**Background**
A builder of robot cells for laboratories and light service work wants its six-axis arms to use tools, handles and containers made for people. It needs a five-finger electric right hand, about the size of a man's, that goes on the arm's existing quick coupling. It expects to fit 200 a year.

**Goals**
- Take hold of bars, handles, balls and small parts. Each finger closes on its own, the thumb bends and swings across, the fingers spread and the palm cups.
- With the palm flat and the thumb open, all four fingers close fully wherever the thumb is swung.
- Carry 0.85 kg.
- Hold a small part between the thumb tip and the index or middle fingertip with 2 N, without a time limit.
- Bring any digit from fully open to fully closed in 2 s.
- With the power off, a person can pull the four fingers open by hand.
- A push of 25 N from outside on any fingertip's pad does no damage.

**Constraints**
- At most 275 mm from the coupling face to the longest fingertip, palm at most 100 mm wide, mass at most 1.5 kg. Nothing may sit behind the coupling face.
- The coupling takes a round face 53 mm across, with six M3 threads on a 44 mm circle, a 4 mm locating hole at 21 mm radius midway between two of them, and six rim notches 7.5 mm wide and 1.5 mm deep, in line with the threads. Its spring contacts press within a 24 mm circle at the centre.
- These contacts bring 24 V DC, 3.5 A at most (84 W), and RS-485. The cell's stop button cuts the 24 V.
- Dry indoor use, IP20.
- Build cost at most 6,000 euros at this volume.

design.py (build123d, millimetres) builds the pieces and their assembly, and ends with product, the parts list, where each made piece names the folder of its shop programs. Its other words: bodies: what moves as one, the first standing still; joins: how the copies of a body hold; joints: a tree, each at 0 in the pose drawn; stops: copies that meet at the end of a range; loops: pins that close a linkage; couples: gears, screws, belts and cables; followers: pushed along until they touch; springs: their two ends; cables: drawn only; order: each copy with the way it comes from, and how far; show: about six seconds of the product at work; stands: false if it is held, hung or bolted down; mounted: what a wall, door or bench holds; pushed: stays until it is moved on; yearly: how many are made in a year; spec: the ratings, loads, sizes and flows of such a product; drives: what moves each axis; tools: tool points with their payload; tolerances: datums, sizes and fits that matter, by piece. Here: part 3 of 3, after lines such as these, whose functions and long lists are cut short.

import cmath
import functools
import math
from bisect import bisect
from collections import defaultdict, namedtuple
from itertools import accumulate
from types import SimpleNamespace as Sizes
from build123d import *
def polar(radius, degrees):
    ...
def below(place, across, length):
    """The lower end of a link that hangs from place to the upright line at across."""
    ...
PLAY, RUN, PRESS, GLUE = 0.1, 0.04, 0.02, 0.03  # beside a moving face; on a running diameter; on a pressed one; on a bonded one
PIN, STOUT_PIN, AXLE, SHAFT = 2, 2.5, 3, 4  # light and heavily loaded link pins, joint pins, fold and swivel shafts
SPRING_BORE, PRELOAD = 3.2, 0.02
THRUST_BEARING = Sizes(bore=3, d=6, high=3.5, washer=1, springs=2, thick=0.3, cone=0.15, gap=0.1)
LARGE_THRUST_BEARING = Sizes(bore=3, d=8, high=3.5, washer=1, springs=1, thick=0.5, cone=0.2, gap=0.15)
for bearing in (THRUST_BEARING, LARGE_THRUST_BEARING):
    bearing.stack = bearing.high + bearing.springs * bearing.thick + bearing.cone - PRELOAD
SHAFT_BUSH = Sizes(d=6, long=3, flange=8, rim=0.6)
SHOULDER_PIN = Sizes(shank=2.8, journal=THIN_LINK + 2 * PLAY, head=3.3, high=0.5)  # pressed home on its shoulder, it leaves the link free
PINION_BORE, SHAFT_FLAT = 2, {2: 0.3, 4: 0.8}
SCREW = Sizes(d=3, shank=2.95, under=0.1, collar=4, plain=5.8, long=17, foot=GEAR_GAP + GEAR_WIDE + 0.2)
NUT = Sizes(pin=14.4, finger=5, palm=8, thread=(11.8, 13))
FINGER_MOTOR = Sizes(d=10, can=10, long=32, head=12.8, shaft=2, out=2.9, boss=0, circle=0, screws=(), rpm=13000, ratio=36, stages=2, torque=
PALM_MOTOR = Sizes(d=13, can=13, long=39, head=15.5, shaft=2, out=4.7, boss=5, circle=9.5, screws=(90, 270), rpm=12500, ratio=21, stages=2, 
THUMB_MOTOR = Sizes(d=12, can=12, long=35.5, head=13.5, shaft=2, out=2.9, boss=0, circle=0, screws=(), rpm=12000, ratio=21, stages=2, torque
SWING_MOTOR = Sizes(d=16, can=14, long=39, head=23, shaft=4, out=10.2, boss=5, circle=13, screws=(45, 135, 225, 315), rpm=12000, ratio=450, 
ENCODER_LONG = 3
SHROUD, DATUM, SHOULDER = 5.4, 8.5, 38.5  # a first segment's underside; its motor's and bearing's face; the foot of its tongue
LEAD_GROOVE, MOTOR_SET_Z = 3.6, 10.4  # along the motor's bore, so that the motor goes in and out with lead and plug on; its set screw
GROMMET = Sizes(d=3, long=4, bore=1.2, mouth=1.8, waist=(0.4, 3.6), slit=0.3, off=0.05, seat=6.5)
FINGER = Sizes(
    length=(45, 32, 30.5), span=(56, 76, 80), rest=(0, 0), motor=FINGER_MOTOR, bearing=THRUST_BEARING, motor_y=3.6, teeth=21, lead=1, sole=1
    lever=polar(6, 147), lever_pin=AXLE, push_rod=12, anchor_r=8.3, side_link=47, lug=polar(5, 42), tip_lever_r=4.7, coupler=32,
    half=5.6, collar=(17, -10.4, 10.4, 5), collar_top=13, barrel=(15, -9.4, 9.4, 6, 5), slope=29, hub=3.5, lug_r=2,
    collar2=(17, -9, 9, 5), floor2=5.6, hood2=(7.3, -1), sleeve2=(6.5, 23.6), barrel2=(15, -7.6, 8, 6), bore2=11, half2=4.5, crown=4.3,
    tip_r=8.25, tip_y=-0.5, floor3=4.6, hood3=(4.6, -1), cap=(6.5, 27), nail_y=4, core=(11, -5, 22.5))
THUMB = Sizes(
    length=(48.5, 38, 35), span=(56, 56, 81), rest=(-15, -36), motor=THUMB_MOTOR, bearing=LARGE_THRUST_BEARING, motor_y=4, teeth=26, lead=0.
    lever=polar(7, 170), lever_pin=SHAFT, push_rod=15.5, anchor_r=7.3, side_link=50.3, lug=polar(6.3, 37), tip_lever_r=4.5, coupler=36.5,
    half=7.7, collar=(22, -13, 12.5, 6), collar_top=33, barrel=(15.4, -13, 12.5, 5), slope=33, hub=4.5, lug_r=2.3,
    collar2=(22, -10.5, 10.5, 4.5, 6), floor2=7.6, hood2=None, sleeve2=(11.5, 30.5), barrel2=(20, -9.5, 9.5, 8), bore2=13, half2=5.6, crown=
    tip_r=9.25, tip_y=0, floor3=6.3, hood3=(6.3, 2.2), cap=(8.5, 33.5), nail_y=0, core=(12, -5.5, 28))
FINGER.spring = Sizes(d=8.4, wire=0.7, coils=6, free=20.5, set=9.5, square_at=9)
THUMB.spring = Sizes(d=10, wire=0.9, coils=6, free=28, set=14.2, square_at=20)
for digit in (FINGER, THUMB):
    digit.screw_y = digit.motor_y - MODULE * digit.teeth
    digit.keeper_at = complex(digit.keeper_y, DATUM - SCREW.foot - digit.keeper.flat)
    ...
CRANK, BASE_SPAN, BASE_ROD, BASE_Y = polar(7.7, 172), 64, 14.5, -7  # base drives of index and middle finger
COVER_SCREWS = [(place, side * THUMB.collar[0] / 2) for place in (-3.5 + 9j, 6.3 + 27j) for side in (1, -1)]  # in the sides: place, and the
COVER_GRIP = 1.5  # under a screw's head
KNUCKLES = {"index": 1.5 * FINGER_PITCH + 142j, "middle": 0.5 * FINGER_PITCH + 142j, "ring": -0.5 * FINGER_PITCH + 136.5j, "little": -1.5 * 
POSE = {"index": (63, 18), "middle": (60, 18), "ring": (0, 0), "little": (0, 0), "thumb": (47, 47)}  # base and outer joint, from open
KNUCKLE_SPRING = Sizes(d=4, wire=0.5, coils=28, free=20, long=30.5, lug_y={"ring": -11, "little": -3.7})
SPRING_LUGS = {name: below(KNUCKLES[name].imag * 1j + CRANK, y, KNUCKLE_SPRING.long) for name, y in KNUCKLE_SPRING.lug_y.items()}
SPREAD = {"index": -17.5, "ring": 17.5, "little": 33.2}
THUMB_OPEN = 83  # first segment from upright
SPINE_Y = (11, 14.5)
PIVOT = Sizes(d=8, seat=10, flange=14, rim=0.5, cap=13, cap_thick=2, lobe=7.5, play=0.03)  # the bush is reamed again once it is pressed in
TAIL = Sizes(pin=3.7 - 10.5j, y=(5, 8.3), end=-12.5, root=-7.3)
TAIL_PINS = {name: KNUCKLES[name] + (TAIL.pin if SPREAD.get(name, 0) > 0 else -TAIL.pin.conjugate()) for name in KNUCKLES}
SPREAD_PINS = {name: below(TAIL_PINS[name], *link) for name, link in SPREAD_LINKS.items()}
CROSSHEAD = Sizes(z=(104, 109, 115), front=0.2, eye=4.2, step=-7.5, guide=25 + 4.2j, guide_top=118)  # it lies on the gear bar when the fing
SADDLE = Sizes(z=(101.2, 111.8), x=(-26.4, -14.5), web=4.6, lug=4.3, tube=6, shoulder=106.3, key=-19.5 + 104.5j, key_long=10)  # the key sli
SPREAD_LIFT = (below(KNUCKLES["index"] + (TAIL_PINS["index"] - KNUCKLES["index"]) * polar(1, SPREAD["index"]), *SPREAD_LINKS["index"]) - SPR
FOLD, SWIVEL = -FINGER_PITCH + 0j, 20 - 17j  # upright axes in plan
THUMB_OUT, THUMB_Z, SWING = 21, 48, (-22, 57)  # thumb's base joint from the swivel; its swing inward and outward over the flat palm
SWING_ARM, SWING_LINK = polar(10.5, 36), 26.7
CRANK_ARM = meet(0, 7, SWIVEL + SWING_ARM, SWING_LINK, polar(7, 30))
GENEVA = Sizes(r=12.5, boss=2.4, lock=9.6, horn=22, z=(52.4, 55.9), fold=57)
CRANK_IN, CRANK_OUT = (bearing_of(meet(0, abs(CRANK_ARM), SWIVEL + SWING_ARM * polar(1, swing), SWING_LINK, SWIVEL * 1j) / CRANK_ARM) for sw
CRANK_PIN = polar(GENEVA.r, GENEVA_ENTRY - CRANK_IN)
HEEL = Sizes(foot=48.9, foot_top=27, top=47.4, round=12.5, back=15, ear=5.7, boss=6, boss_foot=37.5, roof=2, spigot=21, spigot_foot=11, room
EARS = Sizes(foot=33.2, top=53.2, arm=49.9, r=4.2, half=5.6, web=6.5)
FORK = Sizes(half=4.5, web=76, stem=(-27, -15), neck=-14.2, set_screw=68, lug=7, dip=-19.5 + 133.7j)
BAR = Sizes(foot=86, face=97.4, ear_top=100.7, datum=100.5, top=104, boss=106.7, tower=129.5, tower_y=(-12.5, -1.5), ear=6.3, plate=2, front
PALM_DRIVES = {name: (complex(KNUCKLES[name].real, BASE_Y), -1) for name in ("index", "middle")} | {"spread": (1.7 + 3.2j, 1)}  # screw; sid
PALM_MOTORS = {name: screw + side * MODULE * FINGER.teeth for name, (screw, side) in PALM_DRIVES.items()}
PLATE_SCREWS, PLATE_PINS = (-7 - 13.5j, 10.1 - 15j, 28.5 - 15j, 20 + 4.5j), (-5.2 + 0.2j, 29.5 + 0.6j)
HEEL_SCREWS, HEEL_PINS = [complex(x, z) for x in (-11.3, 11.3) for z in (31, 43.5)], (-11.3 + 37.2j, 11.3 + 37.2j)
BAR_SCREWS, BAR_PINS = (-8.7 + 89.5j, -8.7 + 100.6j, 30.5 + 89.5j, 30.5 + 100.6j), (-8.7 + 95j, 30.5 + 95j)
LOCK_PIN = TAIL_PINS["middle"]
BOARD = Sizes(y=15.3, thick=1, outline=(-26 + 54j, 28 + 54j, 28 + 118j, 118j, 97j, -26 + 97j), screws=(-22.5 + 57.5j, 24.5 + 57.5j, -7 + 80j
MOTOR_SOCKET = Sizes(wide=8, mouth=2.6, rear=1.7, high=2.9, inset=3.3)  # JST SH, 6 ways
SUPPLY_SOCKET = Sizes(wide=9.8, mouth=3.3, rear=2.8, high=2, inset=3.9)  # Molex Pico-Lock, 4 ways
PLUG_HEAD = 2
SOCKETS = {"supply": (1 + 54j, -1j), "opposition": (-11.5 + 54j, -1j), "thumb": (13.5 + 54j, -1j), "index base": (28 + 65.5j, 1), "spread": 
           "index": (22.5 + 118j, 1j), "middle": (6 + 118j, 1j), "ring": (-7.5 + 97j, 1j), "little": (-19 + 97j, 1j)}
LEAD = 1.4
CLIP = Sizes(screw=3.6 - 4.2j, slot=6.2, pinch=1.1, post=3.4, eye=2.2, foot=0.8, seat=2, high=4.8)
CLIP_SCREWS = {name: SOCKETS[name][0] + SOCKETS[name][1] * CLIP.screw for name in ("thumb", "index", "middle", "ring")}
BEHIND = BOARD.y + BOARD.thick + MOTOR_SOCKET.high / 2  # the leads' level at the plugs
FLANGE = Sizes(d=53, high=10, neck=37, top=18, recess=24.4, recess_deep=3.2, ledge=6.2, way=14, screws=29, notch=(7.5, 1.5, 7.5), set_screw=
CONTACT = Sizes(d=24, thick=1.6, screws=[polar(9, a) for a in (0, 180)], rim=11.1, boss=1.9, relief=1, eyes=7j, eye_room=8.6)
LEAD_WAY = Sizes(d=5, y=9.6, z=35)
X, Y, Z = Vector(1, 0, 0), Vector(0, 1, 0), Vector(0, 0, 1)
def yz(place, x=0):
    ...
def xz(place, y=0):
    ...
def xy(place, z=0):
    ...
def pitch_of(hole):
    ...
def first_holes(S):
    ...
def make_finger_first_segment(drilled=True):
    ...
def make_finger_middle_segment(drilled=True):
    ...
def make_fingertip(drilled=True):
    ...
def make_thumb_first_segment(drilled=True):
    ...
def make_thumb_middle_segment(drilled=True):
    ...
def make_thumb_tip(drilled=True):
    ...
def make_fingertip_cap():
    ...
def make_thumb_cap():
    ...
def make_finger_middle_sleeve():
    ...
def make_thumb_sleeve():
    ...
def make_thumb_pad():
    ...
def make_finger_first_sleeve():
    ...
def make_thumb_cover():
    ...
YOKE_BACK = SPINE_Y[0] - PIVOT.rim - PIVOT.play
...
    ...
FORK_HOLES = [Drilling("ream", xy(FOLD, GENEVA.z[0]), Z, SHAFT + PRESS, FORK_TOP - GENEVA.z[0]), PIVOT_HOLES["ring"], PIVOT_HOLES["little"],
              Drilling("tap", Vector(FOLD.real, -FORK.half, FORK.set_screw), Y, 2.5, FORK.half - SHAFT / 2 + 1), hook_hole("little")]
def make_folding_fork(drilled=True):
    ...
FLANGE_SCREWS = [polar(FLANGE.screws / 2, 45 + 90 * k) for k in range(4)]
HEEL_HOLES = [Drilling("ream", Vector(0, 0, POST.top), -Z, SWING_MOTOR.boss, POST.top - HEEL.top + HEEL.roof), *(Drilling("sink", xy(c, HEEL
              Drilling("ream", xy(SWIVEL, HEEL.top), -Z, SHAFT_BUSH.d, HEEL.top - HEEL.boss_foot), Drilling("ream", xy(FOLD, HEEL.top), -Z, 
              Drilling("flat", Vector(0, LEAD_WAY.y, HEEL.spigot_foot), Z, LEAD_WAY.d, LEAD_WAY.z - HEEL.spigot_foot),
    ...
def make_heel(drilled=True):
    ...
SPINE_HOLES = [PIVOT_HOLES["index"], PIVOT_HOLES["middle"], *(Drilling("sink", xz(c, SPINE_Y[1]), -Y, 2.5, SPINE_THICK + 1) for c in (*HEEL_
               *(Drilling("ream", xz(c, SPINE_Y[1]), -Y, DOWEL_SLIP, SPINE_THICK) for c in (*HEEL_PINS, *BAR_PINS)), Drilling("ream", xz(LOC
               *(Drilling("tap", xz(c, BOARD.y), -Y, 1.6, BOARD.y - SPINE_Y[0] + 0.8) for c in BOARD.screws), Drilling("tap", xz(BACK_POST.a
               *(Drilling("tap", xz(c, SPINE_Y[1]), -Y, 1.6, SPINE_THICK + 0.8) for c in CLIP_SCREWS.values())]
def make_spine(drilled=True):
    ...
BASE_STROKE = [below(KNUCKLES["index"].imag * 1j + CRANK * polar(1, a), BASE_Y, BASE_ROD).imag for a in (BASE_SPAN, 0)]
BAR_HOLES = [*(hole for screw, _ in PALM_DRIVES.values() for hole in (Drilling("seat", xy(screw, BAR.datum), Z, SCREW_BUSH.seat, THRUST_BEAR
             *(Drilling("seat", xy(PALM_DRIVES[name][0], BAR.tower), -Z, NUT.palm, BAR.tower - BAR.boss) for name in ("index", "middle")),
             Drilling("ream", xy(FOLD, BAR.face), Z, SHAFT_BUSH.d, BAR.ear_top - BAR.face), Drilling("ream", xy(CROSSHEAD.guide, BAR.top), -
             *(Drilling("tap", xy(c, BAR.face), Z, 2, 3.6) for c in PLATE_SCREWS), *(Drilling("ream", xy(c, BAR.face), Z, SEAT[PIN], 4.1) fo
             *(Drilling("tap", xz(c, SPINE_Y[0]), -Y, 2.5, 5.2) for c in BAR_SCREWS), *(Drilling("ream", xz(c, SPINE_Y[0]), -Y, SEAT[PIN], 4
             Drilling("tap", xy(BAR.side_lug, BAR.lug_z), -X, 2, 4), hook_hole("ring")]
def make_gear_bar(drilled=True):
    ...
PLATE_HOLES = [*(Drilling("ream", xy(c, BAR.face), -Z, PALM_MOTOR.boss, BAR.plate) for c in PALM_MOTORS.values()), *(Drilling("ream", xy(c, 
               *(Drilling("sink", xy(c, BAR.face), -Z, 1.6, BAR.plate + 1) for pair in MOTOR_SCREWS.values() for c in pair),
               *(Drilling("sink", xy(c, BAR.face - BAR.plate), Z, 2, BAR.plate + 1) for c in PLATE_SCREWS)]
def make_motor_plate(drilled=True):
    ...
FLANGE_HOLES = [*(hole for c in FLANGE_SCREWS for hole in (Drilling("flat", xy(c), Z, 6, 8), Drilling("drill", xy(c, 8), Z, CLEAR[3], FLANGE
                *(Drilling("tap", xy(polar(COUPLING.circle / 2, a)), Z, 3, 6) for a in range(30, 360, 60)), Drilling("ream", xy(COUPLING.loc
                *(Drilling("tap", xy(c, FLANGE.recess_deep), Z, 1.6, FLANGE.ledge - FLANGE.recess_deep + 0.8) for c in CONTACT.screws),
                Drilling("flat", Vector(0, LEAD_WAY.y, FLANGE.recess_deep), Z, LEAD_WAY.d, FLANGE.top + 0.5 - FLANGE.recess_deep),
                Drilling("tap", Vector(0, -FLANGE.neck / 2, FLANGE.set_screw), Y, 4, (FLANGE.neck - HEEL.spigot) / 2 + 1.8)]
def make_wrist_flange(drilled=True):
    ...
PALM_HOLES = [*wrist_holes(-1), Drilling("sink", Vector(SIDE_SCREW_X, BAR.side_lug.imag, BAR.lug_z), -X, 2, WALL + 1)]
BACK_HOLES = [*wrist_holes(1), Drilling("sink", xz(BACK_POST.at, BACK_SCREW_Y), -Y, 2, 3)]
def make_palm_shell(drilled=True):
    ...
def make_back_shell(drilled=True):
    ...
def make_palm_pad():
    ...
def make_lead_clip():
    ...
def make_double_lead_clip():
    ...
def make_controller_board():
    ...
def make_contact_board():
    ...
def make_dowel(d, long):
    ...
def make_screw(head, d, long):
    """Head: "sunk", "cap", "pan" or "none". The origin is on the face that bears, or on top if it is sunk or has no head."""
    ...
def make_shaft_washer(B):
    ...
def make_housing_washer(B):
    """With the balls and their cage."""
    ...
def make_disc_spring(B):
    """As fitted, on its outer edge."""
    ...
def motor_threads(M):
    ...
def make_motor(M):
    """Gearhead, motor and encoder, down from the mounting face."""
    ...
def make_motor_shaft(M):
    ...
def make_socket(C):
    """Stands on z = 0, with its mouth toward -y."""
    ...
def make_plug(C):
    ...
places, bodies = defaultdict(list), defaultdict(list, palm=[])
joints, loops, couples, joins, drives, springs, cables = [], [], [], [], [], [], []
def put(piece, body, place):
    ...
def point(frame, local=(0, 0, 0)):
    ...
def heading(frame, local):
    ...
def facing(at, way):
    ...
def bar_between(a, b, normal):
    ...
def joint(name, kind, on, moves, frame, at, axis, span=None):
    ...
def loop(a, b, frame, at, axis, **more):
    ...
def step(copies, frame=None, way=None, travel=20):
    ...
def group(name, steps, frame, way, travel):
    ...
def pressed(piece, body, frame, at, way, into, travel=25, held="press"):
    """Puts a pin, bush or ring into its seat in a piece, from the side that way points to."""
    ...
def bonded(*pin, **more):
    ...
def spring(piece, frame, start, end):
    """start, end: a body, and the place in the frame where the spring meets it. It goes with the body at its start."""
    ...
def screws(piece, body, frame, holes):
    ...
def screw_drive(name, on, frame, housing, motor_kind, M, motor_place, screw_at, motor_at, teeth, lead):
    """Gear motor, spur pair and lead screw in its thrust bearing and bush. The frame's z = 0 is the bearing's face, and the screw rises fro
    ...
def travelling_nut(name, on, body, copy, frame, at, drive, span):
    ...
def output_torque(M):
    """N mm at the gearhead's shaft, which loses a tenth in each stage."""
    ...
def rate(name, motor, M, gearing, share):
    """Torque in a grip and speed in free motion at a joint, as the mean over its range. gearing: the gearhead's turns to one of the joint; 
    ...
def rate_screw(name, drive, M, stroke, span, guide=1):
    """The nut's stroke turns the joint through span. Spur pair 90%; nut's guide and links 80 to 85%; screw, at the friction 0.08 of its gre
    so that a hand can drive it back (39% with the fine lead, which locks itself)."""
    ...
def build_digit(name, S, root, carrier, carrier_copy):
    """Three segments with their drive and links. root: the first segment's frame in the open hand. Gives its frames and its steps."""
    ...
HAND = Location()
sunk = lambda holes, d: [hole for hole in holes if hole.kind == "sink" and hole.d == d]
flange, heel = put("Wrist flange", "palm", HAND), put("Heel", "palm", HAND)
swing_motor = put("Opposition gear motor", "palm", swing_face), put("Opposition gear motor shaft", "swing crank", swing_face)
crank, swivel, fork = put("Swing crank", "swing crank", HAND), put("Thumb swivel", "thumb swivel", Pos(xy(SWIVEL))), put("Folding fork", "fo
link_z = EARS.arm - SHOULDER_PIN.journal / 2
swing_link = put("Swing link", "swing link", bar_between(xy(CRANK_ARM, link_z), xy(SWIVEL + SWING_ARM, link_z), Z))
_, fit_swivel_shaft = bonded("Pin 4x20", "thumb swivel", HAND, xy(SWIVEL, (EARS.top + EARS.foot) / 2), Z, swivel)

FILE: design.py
FOLD_SHAFT = Sizes(foot=HEEL.top - SHAFT_BUSH.long + 0.6, long=70)
fold_shaft = put("Fold shaft", "folding fork", Pos(xy(FOLD, FOLD_SHAFT.foot + FOLD_SHAFT.long / 2)))
fork_screw = put("Fork screw, thread lock", "folding fork", facing(Vector(FOLD.real, -SHAFT / 2 - 3, FORK.set_screw), -Y))
gear_bar, plate, spine = put("Gear bar", "palm", HAND), put("Motor plate", "palm", HAND), put("Spine", "palm", HAND)
shaft_bushes = [pressed(kind, "palm", HAND, xy(place, z), way, seat, 5)[1] for kind, place, z, way, seat in (
    ("Shaft bush", SWIVEL, HEEL.top, Z, heel), ("Shaft bush", SWIVEL, HEEL.boss_foot, -Z, heel), ("Fold bush", FOLD, HEEL.top, Z, heel), ("Shaft bush", FOLD, BAR.face, -Z, gear_bar))]
geneva_pin, fit_geneva_pin = pressed("Pin 3x6", "swing crank", HAND, xy(CRANK_PIN, EARS.arm + 3), Z, crank, 10)
turns = {a / 10: opposition(a / 10) for a in range(round(10 * (CRANK_IN - 90)), round(10 * CRANK_OUT))}
CRANK_FOLDED = max(a for a, (_, fold) in turns.items() if fold >= GENEVA.fold)
joint("swing crank", "hinge", "palm", "swing crank", HAND, (0, 0, HEEL.top), Z, (CRANK_FOLDED, CRANK_OUT))
joint("thumb opposition", "hinge", "palm", "thumb swivel", HAND, xy(SWIVEL, THUMB_Z), Z, (min(swing for swing, _ in turns.values()), SWING[1]))
joint("palm fold", "hinge", "palm", "folding fork", HAND, xy(FOLD, BAR.face), Z, (0, turns[CRANK_FOLDED][1]))
joint("swing link", "hinge", "swing crank", "swing link", HAND, xy(CRANK_ARM, link_z), Z)
loop("swing link", "thumb swivel", HAND, xy(SWIVEL + SWING_ARM, link_z), Z)
rate("swing crank", swing_motor, SWING_MOTOR, 1, 1)
order = [step(heel), *shaft_bushes[:3], bonded("Wrist ring", "palm", HAND, Vector(), Z, heel)[1] | {"from": list(-Z)}, step(swing_motor, HAND, -Z, 45), *screws("Motor screw, thread lock", "palm", HAND, sunk(HEEL_HOLES, 1.6)),
         step(flange, HAND, -Z, 15), *(step(put("Flange screw", "palm", facing(xy(c, 8), -Z)), HAND, -Z, 30) for c in FLANGE_SCREWS),
         step(put("Neck screw", "palm", facing(Vector(0, -HEEL.spigot / 2 + 0.6 - 8, FLANGE.set_screw), -Y)), HAND, -Y, 15),
         step(put("Contact board", "palm", Pos(0, 0, FLANGE.recess_deep - CONTACT.thick)), HAND, -Z, 10),
         *(step(put("Board screw", "palm", facing(xy(c, FLANGE.recess_deep - CONTACT.thick), -Z)), HAND, -Z, 10) for c in CONTACT.screws),
         *group("crank", [step(crank), fit_geneva_pin, step(swing_link, HAND, -Z, 5), pressed("Shoulder pin", "swing crank", HAND, xy(CRANK_ARM, EARS.arm - SHOULDER_PIN.journal), -Z, crank, 10)[1]], HAND, Z, 10),
         step(put("Crank screw, thread lock", "swing crank", facing(xy(CRANK_FLAT * (SWING_MOTOR.shaft / 2 - SHAFT_FLAT[SWING_MOTOR.shaft] + 8), CRANK_SET_Z), xy(CRANK_FLAT))), HAND, xy(CRANK_FLAT), 10)]

# Thumb, built aside; its swivel goes into the heel now
thumb_root = Pos(xy(SWIVEL - THUMB_OUT * 1j, THUMB_Z)) * Rot(0, 0, 180) * Rot(-THUMB_OPEN, 0, 0)
digits = {"thumb": build_digit("thumb", THUMB, thumb_root, "thumb swivel", swivel)}
order += [*group("swivel", [step(swivel), *digits["thumb"].fit_bushes], HAND, -Y, 20), fit_swivel_shaft,
          pressed("Shoulder pin", "thumb swivel", HAND, xy(SWIVEL + SWING_ARM, EARS.arm - SHOULDER_PIN.journal), -Z, swivel, 10)[1],
          *group("fork", [step(fork), step(fold_shaft, HAND, Z, 65), step(fork_screw, HAND, -Y, 10)], HAND, Z, 15)]

# Gear bar, with the two base drives and the spread drive
palm_drives = {name: screw_drive(f"{name} base" if name in KNUCKLES else name, "palm", Pos(0, 0, BAR.datum), gear_bar, "Palm", PALM_MOTOR, Pos(xy(PALM_MOTORS[name], BAR.face - BAR.plate)),
                                 screw, PALM_MOTORS[name], FINGER.teeth, FINGER.lead) for name, (screw, _) in PALM_DRIVES.items()}
motor_steps = [step(plate), *(step((d.case, d.shaft), HAND, -Z, 10) for d in palm_drives.values()), *screws("Motor screw, thread lock", "palm", HAND, sunk(PLATE_HOLES, 1.6)),
               *(d.motor_steps[1] for d in palm_drives.values())]
order += group("gear bar", [step(gear_bar), shaft_bushes[3], *(s for d in palm_drives.values() for s in d.screw_steps),
                            pressed("Pin 4x26", "palm", HAND, xy(CROSSHEAD.guide, BAR.face + 13.3), Z, gear_bar, 10)[1],
                            *(bonded("Pin 2x6", "palm", HAND, xy(c, BAR.face + 1), -Z, gear_bar, 10)[1] for c in PLATE_PINS),
                            *group("palm motors", motor_steps, HAND, -Z, 20), *screws("Plate screw, thread lock", "palm", HAND, sunk(PLATE_HOLES, 2))], HAND, Z, 100)
order += [step(spine, HAND, Y, 10), *(bonded("Pin 2x8", "palm", HAND, xz(c, SPINE_Y[1] - 4), Y, block, 10)[1] for pins, block in ((HEEL_PINS, heel), (BAR_PINS, gear_bar)) for c in pins),
          *screws("Frame screw", "palm", HAND, sunk(SPINE_HOLES, 2.5))]

# Spread: a crosshead lifts one link for the index, and a saddle on the fold's axis with two for ring and little finger
crosshead, saddle = put("Spread crosshead", "spread crosshead", HAND), put("Spread saddle", "spread saddle", HAND)

travelling_nut("spread nut", "palm", "spread crosshead", crosshead, HAND, xy(CROSSHEAD.guide, CROSSHEAD.z[1]), palm_drives["spread"], (0, SPREAD_LIFT))
joint("spread saddle", "slide", "folding fork", "spread saddle", HAND, xy(FOLD, CROSSHEAD.z[1]), Z, (0, SPREAD_LIFT))
loop("spread saddle", "spread crosshead", HAND, xy(FOLD, CROSSHEAD.z[1]), Z)
rate_screw("index spread", palm_drives["spread"], PALM_MOTOR, SPREAD_LIFT, SPREAD["index"], guide=0.5)
spread_steps = [step(crosshead), step(saddle, HAND, Y, 15), pressed("Saddle tube", "spread saddle", HAND, xy(FOLD, SADDLE.z[0]), Z, saddle, 15)[1]]
link_y = TAIL.y[1] + SHOULDER_PIN.journal / 2
for name, foot in SPREAD_PINS.items():
    body, holder = ("spread crosshead", crosshead) if name == "index" else ("spread saddle", saddle)
    spread_link = put("Short spread link" if name == "little" else "Spread link", f"{name} spread link", bar_between(xz(foot, link_y), xz(TAIL_PINS[name], link_y), Y))
    joint(f"{name} spread link", "hinge", body, f"{name} spread link", HAND, xz(foot, link_y), Y)
    loop(f"{name} spread link", f"{name} yoke", HAND, xz(TAIL_PINS[name], link_y), Y)
    spread_steps += [step(spread_link, HAND, Y, 5), pressed("Shoulder pin", body, HAND, xz(foot, TAIL.y[1] + SHOULDER_PIN.journal), Y, holder, 10)[1]]
order += [*group("spread linkage", spread_steps, HAND, Z, 60), pressed("Pin 3x10", "spread saddle", HAND, xz(SADDLE.key, SADDLE.web + 0.2 + SADDLE.key_long / 2), Y, saddle, 15)[1]]

# Fingers on their yokes
for name in ("middle", "index", "ring", "little"):
    knuckle, on_fork = Pos(xz(KNUCKLES[name])), name in ("ring", "little")
    frame_body, frame_copy = ("folding fork", fork) if on_fork else ("palm", spine)
    carrier = f"{name} yoke" if name in SPREAD else "palm"
    yoke = put("Knuckle yoke", carrier, knuckle)
    finger = digits[name] = build_digit(name, FINGER, knuckle, carrier, yoke)
    f1, yoke_steps = finger.frames[0], [step(yoke), *finger.fit_bushes]
    if name in SPREAD:
        joint(f"{name} spread", "hinge", frame_body, carrier, knuckle, (0, SPINE_Y[0], 0), -Y * math.copysign(1, SPREAD[name]), (0, abs(SPREAD[name])))
        yoke_steps.append(bonded("Pin 2x6", carrier, HAND, xz(TAIL_PINS[name], SPINE_Y[0] - 2 * PLAY - 3), Y, yoke, 8)[1])
    steps = [*finger.steps, *group(f"{name} knuckle", yoke_steps, f1, -Z, 20), *finger.pinning]
    order.append(pressed("Pivot bush", frame_body, knuckle, Y * SPINE_Y[1], Y, frame_copy, 6)[1])
    closing = []
    if not on_fork:  # the base drive pulls a ball-ended rod
        b_nut, b_rod = f"{name} base nut", f"{name} base rod"
        top = CRANK * polar(1, finger.base)
        foot = below(top, BASE_Y, BASE_ROD)
        base_nut, rod = put("Base nut", b_nut, knuckle * Pos(yz(foot - NUT.pin * 1j))), put("Base rod", b_rod, knuckle * bar_between(yz(foot), yz(top), X))
        travelling_nut(b_nut, "palm", b_nut, base_nut, knuckle, yz(foot), palm_drives[name], [z - KNUCKLES[name].imag - foot.imag for z in BASE_STROKE])
        joint(b_rod, "ball", b_nut, b_rod, knuckle, yz(foot), X)["range"] = {"tilt": [-9, 9], "lean": [-9, 9], "turn": [-16, 16]}
        loop(b_rod, finger.body, knuckle, yz(top), X, type="ball")
        rate_screw(f"{name} base", palm_drives[name], PALM_MOTOR, BASE_STROKE[1] - BASE_STROKE[0], BASE_SPAN)
        crank_pin, fit_crank_pin = bonded("Pin 2.5x16", finger.body, knuckle, yz(top), X, finger.first)
        nut_pin, fit_nut_pin = bonded("Pin 2.5x16", b_nut, knuckle, yz(foot), X * (1 if name == "index" else -1), base_nut, 15)
        rod_steps = [step(rod)]
        for kind, end, body, pin in (("Upper ball", top, finger.body, crank_pin), ("Lower ball", foot, b_nut, nut_pin)):
            ball = put(kind, body, knuckle * facing(yz(end), X))
            joins.append([ball, pin, "glue"])
            rod_steps.append(step(ball, HAND, X, 10))
        steps += [*group(b_rod, rod_steps, HAND, -Z, 15), fit_crank_pin]
        order.append(step(base_nut, HAND, Z, 25))
        closing.append(fit_nut_pin)
    else:
        steps.append(bonded("Spring pin", finger.body, f1, yz(CRANK), X, finger.first)[1])
        lug = SPRING_LUGS[name] - KNUCKLES[name].imag * 1j
        way = (CRANK - lug) / KNUCKLE_SPRING.long
        closing.append(step(spring("Knuckle spring", knuckle, ("palm" if name == "ring" else frame_body, yz(lug + PLAY * way)), (finger.body, yz(CRANK - STOUT_PIN / 2 * way))), knuckle, yz(way * 1j), 20))
    if name not in SPREAD:
        lock_pin, fit_lock_pin = bonded("Pin 2x10", "palm", HAND, xz(LOCK_PIN, SPINE_Y[1] - 5), Y, spine, 15)
        joins.append([lock_pin, yoke, "glue"])
        closing.append(fit_lock_pin)
    order += [*group(f"{name} finger", steps, HAND, -Y, 35), step(put("Pivot cap", carrier, knuckle * facing(Y * YOKE_END, Y)), HAND, Y, 10),
              step(put("Pivot screw, thread lock", carrier, knuckle * facing(Y * (YOKE_END + PIVOT.cap_thick), Y)), HAND, Y, 15), *closing]

# Controller, shells, thumb and its cover. For service the back shell comes off by itself, and the palm shell over the opened thumb, once that has lost its cover
board = put("Controller board", "palm", Plane((0, BOARD.y, 0), x_dir=-X, z_dir=Y).location)
palm_shell, back_shell, pad = put("Palm shell", "palm", HAND), put("Back shell", "palm", HAND), put("Palm pad", "palm", HAND)
joins.append([pad, palm_shell, "glue"])
thumb = digits["thumb"]
t1 = thumb.frames[0]
soldering, plugging, plug_ends = [step(board)], [], {}
for name, (edge, way) in SOCKETS.items():
    kind, C = ("Supply", SUPPLY_SOCKET) if name == "supply" else ("Motor", MOTOR_SOCKET)
    seat = Plane(xz(edge - way * C.inset, BOARD.y + BOARD.thick), x_dir=xz(-way * 1j), z_dir=Y).location
    receptacle, plug = put(f"{kind} socket", "palm", seat), put(f"{kind} plug", "palm", seat)
    joins.extend([[receptacle, board, "solder"], [plug, receptacle, "press"]])  # a motor's plug holds by friction ribs, the supply's by two latches
    soldering.append(step(receptacle, HAND, Y, 5))
    plugging.append(step(plug, seat, -Y, C.mouth + C.rear))
    plug_ends[name] = ("palm", point(seat, (0, -C.mouth - PLUG_HEAD, C.high / 2)), heading(seat, Y))
clipping = []
for name, place in CLIP_SCREWS.items():
    seat = Plane(xz(place, SPINE_Y[1]), x_dir=xz(SOCKETS[name][1] * -1j), z_dir=Y).location
    clipping += [step(put("Double lead clip" if name == "ring" else "Lead clip", "palm", seat), HAND, Y, 8), step(put("Board screw", "palm", seat * Pos(0, 0, CLIP.seat)), HAND, Y, 10)]
order += [*group("controller", soldering, HAND, Y, 10), *(step(put("Board screw", "palm", facing(xz(c, BOARD.y + BOARD.thick), Y)), HAND, Y, 10) for c in BOARD.screws),
          *group("padded shell", [step(palm_shell), step(pad, HAND, -Y, 30)], HAND, -Y, 110), *screws("Shell screw", "palm", HAND, PALM_HOLES),
          *group("thumb", thumb.steps, HAND, -Y, 80), *thumb.pinning, step(put("Thumb cover", thumb.body, t1), t1, Y, 30),
          *(step(put("Cover screw, thread lock", thumb.body, t1 * facing(yz(c, x), X * x) * Pos(0, 0, COVER_GRIP)), t1, X * math.copysign(1, x), 10) for c, x in COVER_SCREWS),
          *plugging, *clipping, step(back_shell, HAND, Y, 35), *screws("Shell screw", "palm", HAND, BACK_HOLES)]


def via(body, frame, at, way):
    return body, point(frame, at), heading(frame, Vector(way).normalized())


def in_palm(*stations):
    return [via("palm", HAND, at, way) for at, way in stations]


def clipped(name):
    edge, way = SOCKETS[name]
    return via("palm", HAND, xz(edge + way * (CLIP.slot + CLIP.post / 2), BEHIND), xz(-way))


def in_groove(body, frame, S):
    place, gripped = S.groove_at + polar(LEAD_GROOVE / 2 - LEAD / 2 - RUN, S.groove), SHROUD + GROMMET.waist[1]
    return [via(body, frame, xy(at, z), -Z) for at, z in ((place, DATUM + S.motor.long - ENCODER_LONG / 2), (place, gripped + 3.5), (S.grommet_at, gripped), (S.grommet_at, SHROUD))]


def lead(name, stations, d=LEAD, finish="#9a5a1e plastic"):
    cables.append({"d": d, "finish": finish, "through": [list(station) for station in (*stations, plug_ends[name])]})


# The leads' ways
ENCODER_Z = BAR.face - BAR.plate - PALM_MOTOR.long + 2
lead("supply", in_palm(((-1, 8, FLANGE.recess_deep), (0, 1, 4)), ((-0.9, LEAD_WAY.y, 11), Z), ((-0.9, LEAD_WAY.y + 0.2, 26.5), Z), ((-0.8, 12.9, 33.5), (0, 1, 1)), ((0.5, 17.3, 44), Z)), 2.6, "black rubber")
lead("opposition", in_palm(((1.4, 6.9, 8), (0, 1, 1)), ((1.4, LEAD_WAY.y, 13.5), Z), ((1.4, LEAD_WAY.y + 0.2, 26.2), Z), ((1.8, 15.2, 31.2), (0, 1, 0.15)), ((-1.5, 20.6, 36), (-1, 0.2, 1)), ((-10, 18.2, 46), (-1, -0.3, 2))),
     2, "black rubber")  # in a rubber sleeve, for its way through the heel
lead("index base", in_palm(((25.4, -7, ENCODER_Z), X), ((33, 3, 64), (0.2, 1, 0.2)), ((33.3, 13, 65.5), Y)))
lead("spread", in_palm(((16.2, 3.2, ENCODER_Z), X), ((27, 4, 70), (1, 0.2, 1)), ((35, 13, 76), Y)))
lead("middle base", in_palm(((0.85, -13.1, ENCODER_Z), (0.5, -1, 1)), ((8, -16, 71), (1, 0, 0.8)), ((24, -15.5, 78), (1, 0.3, 0.3)), ((35, 2, 82), (0.2, 1, 0.2)), ((36.2, 13, 85.5), (0, 1, 0.2))))
lead("thumb", [*in_groove(thumb.body, t1, THUMB), via(thumb.body, t1, (8.2, 10, 1), (1, -0.35, -0.35)),
               via(thumb.body, t1, (11.1, 4.5, -3.6), (0.1, -1, -0.7)), via(thumb.body, t1, (10, -7, -5.3), -Y), via("thumb swivel", HAND, (14.5, -22, 55.3), (0.7, 0.7, 0.1)),
               *in_palm(((26, -9, 55.6), (0.5, 1, 0)), ((29.5, 5, 52), (0, 1, -0.5)), ((23.5, 14, 43), (-1, 1, -0.6)), ((17.8, BEHIND, 41.6), -X)), clipped("thumb")])
# A finger's lead leaves its grommet close to the base joint, which draws 7 mm of it in closing. It passes beside the pivot, and a loop or bight behind the frame takes up that and the fold
BIGHTS = {"index": [((21.6, 15.8, 133), (0.35, 0, -1)), ((29.4, 15.7, 124.7), X), ((34.2, 16.2, 129.6), Z), ((28.4, 17.8, 134.6), -X), ((22.5, BEHIND, 128.5), -Z)],
          "middle": [((2.8, 16, 134), (0.4, 0, -1)), ((3.6, 15.6, 129.5), (-0.2, 0, -1)), ((-1.2, 16.2, 125.3), -X), ((-5.6, 18.2, 129.7), Z), ((0.2, 18.4, 134.8), X), ((6, BEHIND, 128.8), -Z)],
          "ring": [((-20.5, 18.6, 115), -Z), ((-16, 18.8, 110), X), ((-11.5, 18.8, 114.5), Z), ((-7, 18.8, 119), X), ((-2.6, 18.6, 114.5), -Z)],
          "little": [((-36.2, 14, 101), -Z), ((-32, 15.8, 96), X), ((-27.7, 17.3, 101), Z), ((-23.3, BEHIND, 109.6), X)]}
PASSES = {"index": (-8.7 + 0.5j, (0, 1, -0.7)), "middle": (-8.7 + 0.5j, (0, 1, -0.7)), "ring": (-8.9 - 1.5j, (-0.2, 1, -0.6)), "little": (-8.5 - 3.5j, (0, 1, -1.4))}  # from the knuckle, and the way
for name, bight in BIGHTS.items():
    f1, body, (place, way) = digits[name].frames[0], digits[name].body, PASSES[name]
    frame_body = "palm" if name in PALM_DRIVES else "folding fork"
    lead(name, [*in_groove(body, f1, FINGER), via(frame_body, HAND, xz(KNUCKLES[name] + place, sum(SPINE_Y) / 2), way), *in_palm(*bight), clipped(name)])


def copies(piece, shape):
    return [place * shape for place in places[piece]]


if __name__ == "__main__":
    assembly = Compound(children=[
        *copies("Finger first segment", make_finger_first_segment()),  # Finger first segment
        *copies("Finger middle segment", make_finger_middle_segment()),  # Finger middle segment
        *copies("Fingertip", make_fingertip()),  # Fingertip
        *copies("Thumb first segment", make_thumb_first_segment()),  # Thumb first segment
        *copies("Thumb middle segment", make_thumb_middle_segment()),  # Thumb middle segment
        *copies("Thumb tip", make_thumb_tip()),  # Thumb tip
        *copies("Fingertip cap", make_fingertip_cap()),  # Fingertip cap
        *copies("Thumb cap", make_thumb_cap()),  # Thumb cap
        *copies("Finger middle sleeve", make_finger_middle_sleeve()),  # Finger middle sleeve
        *copies("Thumb sleeve", make_thumb_sleeve()),  # Thumb sleeve
        *copies("Finger first sleeve", make_finger_first_sleeve()),  # Finger first sleeve
        *copies("Thumb cover", make_thumb_cover()),  # Thumb cover
        *copies("Knuckle yoke", make_knuckle_yoke()),  # Knuckle yoke
        *copies("Thumb swivel", make_thumb_swivel()),  # Thumb swivel
        *copies("Motor pinion", make_motor_pinion()),  # Motor pinion
        *copies("Thumb pinion", make_thumb_pinion()),  # Thumb pinion
        *copies("Lead screw", make_lead_screw()),  # Lead screw
        *copies("Thumb lead screw", make_thumb_lead_screw()),  # Thumb lead screw
        *copies("Drive nut", make_drive_nut()),  # Drive nut
        *copies("Thumb nut", make_thumb_nut()),  # Thumb nut
        *copies("Base nut", make_base_nut()),  # Base nut
        *copies("Push rod", make_push_rod()),  # Push rod
        *copies("Finger coupler", make_finger_coupler()),  # Finger coupler
        *copies("Side link", make_side_link()),  # Side link
        *copies("Thumb push rod", make_thumb_push_rod()),  # Thumb push rod
        *copies("Thumb coupler", make_thumb_coupler()),  # Thumb coupler
        *copies("Thumb side link", make_thumb_side_link()),  # Thumb side link
        *copies("Base rod", make_base_rod()),  # Base rod
        *copies("Upper ball", make_upper_ball()),  # Upper ball
        *copies("Lower ball", make_lower_ball()),  # Lower ball
        *copies("Thrust pin", make_thrust_pin()),  # Thrust pin
        *copies("Thumb thrust pin", make_thumb_thrust_pin()),  # Thumb thrust pin
        *copies("Spring pin", make_spring_pin()),  # Spring pin
        *copies("Finger spring", make_finger_spring()),  # Finger spring
        *copies("Bent finger spring", make_bent_finger_spring()),  # Bent finger spring
        *copies("Thumb spring", make_thumb_spring()),  # Thumb spring
        *copies("Knuckle spring", make_knuckle_spring()),  # Knuckle spring
        *copies("Lead grommet", make_lead_grommet()),  # Lead grommet
        *copies("Spread link", make_spread_link()),  # Spread link
        *copies("Swing link", make_swing_link()),  # Swing link
        *copies("Short spread link", make_short_spread_link()),  # Short spread link
        *copies("Joint bush", make_joint_bush()),  # Joint bush
        *copies("Pivot bush", make_pivot_bush()),  # Pivot bush
        *copies("Saddle tube", make_saddle_tube()),  # Saddle tube
        *copies("Pivot cap", make_pivot_cap()),  # Pivot cap
        *copies("Shoulder pin", make_shoulder_pin()),  # Shoulder pin
        *copies("Shaft bush", make_shaft_bush()),  # Shaft bush
        *copies("Fold bush", make_fold_bush()),  # Fold bush
        *copies("Screw bush", make_screw_bush()),  # Screw bush
        *copies("Wrist ring", make_wrist_ring()),  # Wrist ring
        *copies("Thumb pad", make_thumb_pad()),  # Thumb pad
        *copies("Spread crosshead", make_spread_crosshead()),  # Spread crosshead
        *copies("Spread saddle", make_spread_saddle()),  # Spread saddle
        *copies("Swing crank", make_swing_crank()),  # Swing crank
        *copies("Folding fork", make_folding_fork()),  # Folding fork
        *copies("Heel", make_heel()),  # Heel
        *copies("Spine", make_spine()),  # Spine
        *copies("Gear bar", make_gear_bar()),  # Gear bar
        *copies("Motor plate", make_motor_plate()),  # Motor plate
        *copies("Wrist flange", make_wrist_flange()),  # Wrist flange
        *copies("Palm shell", make_palm_shell()),  # Palm shell
        *copies("Back shell", make_back_shell()),  # Back shell
        *copies("Palm pad", make_palm_pad()),  # Palm pad
        *copies("Lead clip", make_lead_clip()),  # Lead clip
        *copies("Double lead clip", make_double_lead_clip()),  # Double lead clip
        *copies("Controller board", make_controller_board()),  # Controller board
        *copies("Contact board", make_contact_board()),  # Contact board
        *copies("Finger gear motor", make_motor(FINGER_MOTOR)),  # Finger gear motor
        *copies("Finger gear motor shaft", make_motor_shaft(FINGER_MOTOR)),  # Finger gear motor shaft
        *copies("Palm gear motor", make_motor(PALM_MOTOR)),  # Palm gear motor
        *copies("Palm gear motor shaft", make_motor_shaft(PALM_MOTOR)),  # Palm gear motor shaft
        *copies("Thumb gear motor", make_motor(THUMB_MOTOR)),  # Thumb gear motor
        *copies("Thumb gear motor shaft", make_motor_shaft(THUMB_MOTOR)),  # Thumb gear motor shaft
        *copies("Opposition gear motor", make_motor(SWING_MOTOR)),  # Opposition gear motor
        *copies("Opposition gear motor shaft", make_motor_shaft(SWING_MOTOR)),  # Opposition gear motor shaft
        *copies("Thrust bearing shaft washer", make_shaft_washer(THRUST_BEARING)),  # Thrust bearing shaft washer
        *copies("Thrust bearing housing washer", make_housing_washer(THRUST_BEARING)),  # Thrust bearing housing washer
        *copies("Large thrust bearing shaft washer", make_shaft_washer(LARGE_THRUST_BEARING)),  # Large thrust bearing shaft washer
        *copies("Large thrust bearing housing washer", make_housing_washer(LARGE_THRUST_BEARING)),  # Large thrust bearing housing washer
        *copies("Thrust disc spring", make_disc_spring(THRUST_BEARING)),  # Thrust disc spring
        *copies("Large thrust disc spring", make_disc_spring(LARGE_THRUST_BEARING)),  # Large thrust disc spring
        *copies("Fold shaft", make_dowel(SHAFT, FOLD_SHAFT.long)),  # Fold shaft
        *copies("Pin 2x4.5", make_dowel(2, 4.5)),  # Pin 2x4.5
        *copies("Pin 2x6", make_dowel(2, 6)),  # Pin 2x6
        *copies("Pin 2x8", make_dowel(2, 8)),  # Pin 2x8
        *copies("Pin 2x10", make_dowel(2, 10)),  # Pin 2x10
        *copies("Pin 2x14", make_dowel(2, 14)),  # Pin 2x14
        *copies("Pin 2x16", make_dowel(2, 16)),  # Pin 2x16
        *copies("Pin 2x18", make_dowel(2, 18)),  # Pin 2x18
        *copies("Pin 2.5x16", make_dowel(2.5, 16)),  # Pin 2.5x16
        *copies("Pin 3x6", make_dowel(3, 6)),  # Pin 3x6
        *copies("Pin 3x10", make_dowel(3, 10)),  # Pin 3x10
        *copies("Pin 3x16", make_dowel(3, 16)),  # Pin 3x16
        *copies("Pin 3x17", make_dowel(3, 17)),  # Pin 3x17
        *copies("Pin 3x18", make_dowel(3, 18)),  # Pin 3x18
        *copies("Pin 3x22", make_dowel(3, 22)),  # Pin 3x22
        *copies("Pin 4x20", make_dowel(4, 20)),  # Pin 4x20
        *copies("Pin 4x22", make_dowel(4, 22)),  # Pin 4x22
        *copies("Pin 4x26", make_dowel(4, 26)),  # Pin 4x26
        *copies("Motor screw, thread lock", make_screw("sunk", 1.6, 4)),  # Motor screw, thread lock
        *copies("Plate screw, thread lock", make_screw("sunk", 2, 5)),  # Plate screw, thread lock
        *copies("Shell screw", make_screw("sunk", 2, 5)),  # Shell screw
        *copies("Frame screw", make_screw("sunk", 2.5, 8)),  # Frame screw
        *copies("Pivot screw, thread lock", make_screw("sunk", 2.5, 6)),  # Pivot screw, thread lock
        *copies("Board screw", make_screw("pan", 1.6, 4)),  # Board screw
        *copies("Cover screw, thread lock", make_screw("pan", 1.6, 4)),  # Cover screw, thread lock
        *copies("Flange screw", make_screw("cap", 3, 16)),  # Flange screw
        *copies("Neck screw", make_screw("none", 4, 8)),  # Neck screw
        *copies("Crank screw, thread lock", make_screw("none", 2, 8)),  # Crank screw, thread lock
        *copies("Motor set screw, thread lock", make_screw("none", 2, 2)),  # Motor set screw, thread lock
        *copies("Fork screw, thread lock", make_screw("none", 2.5, 3)),  # Fork screw, thread lock
        *copies("Motor socket", make_socket(MOTOR_SOCKET)),  # Motor socket
        *copies("Motor plug", make_plug(MOTOR_SOCKET)),  # Motor plug
        *copies("Supply socket", make_socket(SUPPLY_SOCKET)),  # Supply socket
        *copies("Supply plug", make_plug(SUPPLY_SOCKET)),  # Supply plug
    ])


def threads(holes):
    return [{"male": False, "d": h.d, "pitch": pitch_of(h), "from": list(h.at), "to": list(h.at + h.way * h.deep)} for h in holes if h.kind == "tap"]


def made(name, material, finish, holes=(), **more):
    return {name: {"folder": name.lower().replace(" ", "_"), "material": material, "finish": finish} | ({"threads": threads(holes)} if threads(holes) else {}) | more}


def screw_thread(lead):
    return [{"male": True, "d": SCREW.d, "pitch": lead, "from": [0, 0, SCREW.plain], "to": [0, 0, SCREW.long]}]


def gearmotor(name, M, grams):
    gearhead = ", reinforced gearhead for {} N m lasting and {} N m short".format(*M.bears) if M is SWING_MOTOR else ""
    sold = f"planetary gear motor {M.d} mm, coreless, {M.volts} V, {M.ratio}:1, {M.rpm // M.ratio} rpm free, {output_torque(M) / 1000:.3f} N m, encoder{gearhead}"
    return {f"{name} gear motor": {"bought": sold, "material": "steel", "finish": "blackened steel", "grams": grams} | ({"threads": threads(motor_threads(M))} if M.circle else {}),
            f"{name} gear motor shaft": {"bought": sold, "material": "steel", "finish": "steel"}}


def thrust_bearing(name, B):
    sold = f"thrust ball bearing F{B.bore}-{B.d}M, {B.bore} x {B.d} x {B.high}"
    return {f"{name} bearing {kind} washer": {"bought": sold, "material": "bearing steel", "finish": "steel"} for kind in ("shaft", "housing")} | {
        f"{name} disc spring": {"bought": f"disc spring to DIN 2093, {B.d} x {SPRING_BORE} x {B.thick}, {B.thick + B.cone:g} high", "material": "spring steel", "finish": "blackened steel", "flexible": True}}


def dowelled(holes):
    return {"general": "ISO 2768-fH", "features": [{"at": list(at), "size": "H7", "position": 0.02} for at in holes]}


def held_to(band, datum, face):
    return {"general": "ISO 2768-fH", "datums": [list(datum)], "features": [{"at": list(face), "place": band}]}


def pose(seconds, crank, thumb, index, middle, ring, little, spread=0):
    angles = {"swing crank": crank, "thumb outer": thumb - POSE["thumb"][1], "ring outer": ring, "little outer": little, "index spread": spread}
    for name, bends in (("index", index), ("middle", middle)):
        angles |= {f"{name} {part}": bend - drawn for part, bend, drawn in zip(("base", "outer"), bends, POSE[name])}
    return {"move": angles, "seconds": seconds}


DOWELS = ((2, 4.5), (2, 6), (2, 8), (2, 10), (2, 14), (2, 16), (2, 18), (2.5, 16), (3, 6), (3, 10), (3, 16), (3, 17), (3, 18), (3, 22), (4, 20), (4, 22), (4, 26))
ALLOY, SHELL_ALLOY, BRONZE, BRASS, RUBBER = "aluminium 7075-T6", "aluminium 6061-T6", "phosphor bronze", "brass C360", "rubber NBR"
STAINLESS, HARD_STAINLESS, SHEET, BEARING_STEEL, HARD_STRIP = "stainless steel 303", "stainless steel 420", "stainless spring steel 301", "bearing steel 100Cr6", "spring steel"
BRIGHT, SILVER, GREY, DARK, BLACK = "aluminium", "#c6c9d3 paint", "#77787a paint", "black anodised aluminium", "#26282e rubber"

product = {
    "name": "Five-finger robot hand",
    "yearly": 200,

    "pieces": made("Wrist flange", STAINLESS, "chrome", FLANGE_HOLES) | made("Heel", ALLOY, DARK, HEEL_HOLES) | made("Spine", ALLOY, DARK, SPINE_HOLES) | made("Gear bar", ALLOY, DARK, BAR_HOLES)
    | made("Motor plate", HARD_STRIP, "blackened steel") | made("Folding fork", ALLOY, DARK, FORK_HOLES) | made("Swing crank", BRONZE, "nickel", CRANK_HOLES) | made("Thumb swivel", ALLOY, BRIGHT)
    | made("Spread crosshead", BRONZE, "bronze", CROSSHEAD_HOLES) | made("Spread saddle", ALLOY, BRIGHT) | made("Saddle tube", BRONZE, "bronze") | made("Knuckle yoke", ALLOY, DARK, YOKE_HOLES)
    | made("Pivot bush", BRONZE, "bronze") | made("Pivot cap", STAINLESS, "stainless steel") | made("Joint bush", BRONZE, "bronze") | made("Shoulder pin", HARD_STAINLESS, "stainless steel")
    | made("Shaft bush", BRONZE, "bronze") | made("Fold bush", BRONZE, "bronze") | made("Screw bush", BRONZE, "bronze") | made("Wrist ring", SHELL_ALLOY, SILVER) | made("Thumb pad", RUBBER, BLACK)
    | made("Palm shell", SHELL_ALLOY, SILVER) | made("Back shell", SHELL_ALLOY, SILVER) | made("Palm pad", RUBBER, BLACK) | made("Thumb cover", "PA12", GREY)
    | made("Lead clip", "PA12", "white plastic") | made("Double lead clip", "PA12", "white plastic")
    | made("Finger first segment", ALLOY, BRIGHT, first_holes(FINGER)) | made("Finger middle segment", ALLOY, BRIGHT) | made("Fingertip", ALLOY, BRIGHT)
    | made("Thumb first segment", ALLOY, BRIGHT, first_holes(THUMB)) | made("Thumb middle segment", ALLOY, BRIGHT) | made("Thumb tip", ALLOY, BRIGHT)
    | made("Finger first sleeve", RUBBER, BLACK) | made("Finger middle sleeve", RUBBER, BLACK) | made("Fingertip cap", RUBBER, BLACK) | made("Thumb sleeve", RUBBER, BLACK) | made("Thumb cap", RUBBER, BLACK)
    | made("Motor pinion", BRASS, "brass") | made("Thumb pinion", BRASS, "brass")
    | made("Lead screw", HARD_STAINLESS, "nickel", threads=screw_thread(FINGER.lead)) | made("Thumb lead screw", HARD_STAINLESS, "nickel", threads=screw_thread(THUMB.lead))
    | made("Drive nut", BRONZE, "bronze", nut_holes(NUT.finger, FINGER.lead)) | made("Thumb nut", BRONZE, "bronze", nut_holes(NUT.finger, THUMB.lead)) | made("Base nut", BRONZE, "bronze", nut_holes(NUT.palm, FINGER.lead))
    | {name: entry for key in (*LINKS, *COILS) for name, entry in made(key.replace("_", " ").capitalize(), SHEET, "stainless steel").items()}
    | made("Base rod", BRONZE, "nickel", set=True) | made("Upper ball", HARD_STAINLESS, "stainless steel") | made("Lower ball", HARD_STAINLESS, "stainless steel")
    | made("Thrust pin", BEARING_STEEL, "steel") | made("Thumb thrust pin", BEARING_STEEL, "steel") | made("Spring pin", STAINLESS, "stainless steel") | made("Lead grommet", RUBBER, BLACK)
    | made("Controller board", "FR4", "green plastic") | made("Contact board", "FR4", "green plastic")
    | gearmotor("Finger", FINGER_MOTOR, 14) | gearmotor("Palm", PALM_MOTOR, 28) | gearmotor("Thumb", THUMB_MOTOR, 23) | gearmotor("Opposition", SWING_MOTOR, 45)
    | thrust_bearing("Thrust", THRUST_BEARING) | thrust_bearing("Large thrust", LARGE_THRUST_BEARING)
    | {f"{kind} {part}": {"bought": sold, "material": "PA6", "finish": "#e9e4d4 plastic"} for kind, part, sold in (
        ("Motor", "socket", "connector socket JST SM06B-SRSS-TB, 6 ways, 1 A"), ("Motor", "plug", "keyed plug JST SHR-06V-S, 6 ways, 1 A"),
        ("Supply", "socket", "connector socket Molex Pico-Lock 504050-0491, 4 ways, 3.5 A"), ("Supply", "plug", "keyed plug Molex Pico-Lock 504051-0401, 4 ways, 3.5 A"))}
    | {f"Pin {d}x{long}": {"bought": f"dowel pin {d} x {long}, hardened and ground, m6", "material": "hardened steel", "finish": "steel"} for d, long in DOWELS}
    | {"Fold shaft": {"bought": f"hardened ground shaft {SHAFT} h6 x {FOLD_SHAFT.long}", "material": "hardened steel", "finish": "steel"},
       "Motor screw, thread lock": {"bought": "countersunk screw ISO 7046 M1.6 x 4", "material": "stainless steel", "finish": "stainless steel", "threads": [{"male": True, "d": 1.6, "pitch": 0.35, "from": [0, 0, -1], "to": [0, 0, -4]}]},
       "Plate screw, thread lock": {"bought": "ISO10642 M2x5"}, "Shell screw": {"bought": "ISO10642 M2x5", "finish": "stainless steel"}, "Frame screw": {"bought": "ISO10642 M2.5x8"}, "Pivot screw, thread lock": {"bought": "ISO10642 M2.5x6"},
       "Board screw": {"bought": "ISO7045 M1.6x4"}, "Cover screw, thread lock": {"bought": "ISO7045 M1.6x4"}, "Flange screw": {"bought": "ISO4762 M3x16"}, "Neck screw": {"bought": "ISO4026 M4x8", "finish": "stainless steel"},
       "Crank screw, thread lock": {"bought": "ISO4026 M2x8"}, "Motor set screw, thread lock": {"bought": "ISO4026 M2x2", "finish": "stainless steel"}, "Fork screw, thread lock": {"bought": "ISO4026 M2.5x3"}},
    "tolerances": {"Heel": dowelled(xz(c, SPINE_Y[0] - 2) for c in HEEL_PINS), "Spine": dowelled(xz(c, SPINE_Y[0] + 2) for c in (*HEEL_PINS, *BAR_PINS)),
                   "Gear bar": dowelled([*(xz(c, SPINE_Y[0] - 2) for c in BAR_PINS), *(xy(c, BAR.face + 2) for c in PLATE_PINS)]), "Motor plate": dowelled(xy(c, BAR.face - 1) for c in PLATE_PINS),
                   # Two lengths set the end play of a spreading pivot
                   "Knuckle yoke": held_to(0.01, (0, YOKE_BACK, -6), (0, YOKE_END, 3)), "Pivot bush": held_to(0.01, (4.4, 0, PROFILES["pivot_bush"][0][1]), (6, 0, PIVOT.rim))},
    "bodies": dict(bodies),
    "joins": joins,
    "joints": joints,
    "stops": [{"joint": "spread nut", "at": 0, "between": [crosshead, gear_bar]}],  # the other drives home on stops 1 to 5 degrees beyond their ranges
    "loops": loops,
    "followers": [{"joint": "palm fold", "between": [fork, geneva_pin], "pushed": True}],
    "couples": couples,
    "drives": drives,
    "springs": springs,
    # Rails: 24 V, 3.5 A from the arm through the contact board and the supply cable, which also carries RS-485; 12 V, 2 A and, from it, 3.3 V, 0.3 A by converters on the controller.
    # Each motor has an H-bridge on the controller that limits its current, and a six-core lead for itself and its encoder: opposition (0.09 A), thumb (0.2 A), index base,
    # middle base and spread (0.23 A) on 24 V; index, middle, ring and little (0.22 A) on 12 V; encoders on 3.3 V. All at their limits draw 1.5 A, for the seconds of a grip.
    # The contact board has a slow 1.6 A fuse, which the arm's 3.5 A blows, and a two-way surge diode; a reversed supply is blocked by the controller's FET.
    # The limits hold in both directions: the thumb's screw has 55 N mm to undo a grip that holds it with 21 at most. Only homing runs at half the rated current, and it first backs off at the full limit.
    # There is no brake; the cell's stop button cuts the 24 V at the arm.
    "cables": cables,
    "order": order,
    "tools": [{"on": pad, "at": [0, -23.5, 105], "payload_kg": 0.85}],
    "mounted": [flange],
    "stands": False,
    "show": [pose(1.1, 93, 10, (0, 0), (0, 0), 0, 0), pose(0.5, 93, 10, (0, 0), (0, 0), 0, 0, 17), pose(0.7, 30, 20, (25, 35), (25, 35), 45, 45, 17), pose(0.8, -43, 20, (48, 60), (48, 60), 70, 70),
             pose(0.9, -43, 20, (10, 10), (10, 10), 5, 5, 17), pose(0.8, -86, 20, (20, 25), (15, 15), 26, 35, 17), pose(0.8, 0, POSE["thumb"][1], (30, 15), (30, 15), 0, 0),
             pose(0.5, 0, POSE["thumb"][1], POSE["index"], POSE["middle"], 0, 0)],
    "spec": {"grams": 1300, "volts": 24, "watts": 84, "ip": 20, "size": [92, None, 242.5]},
}
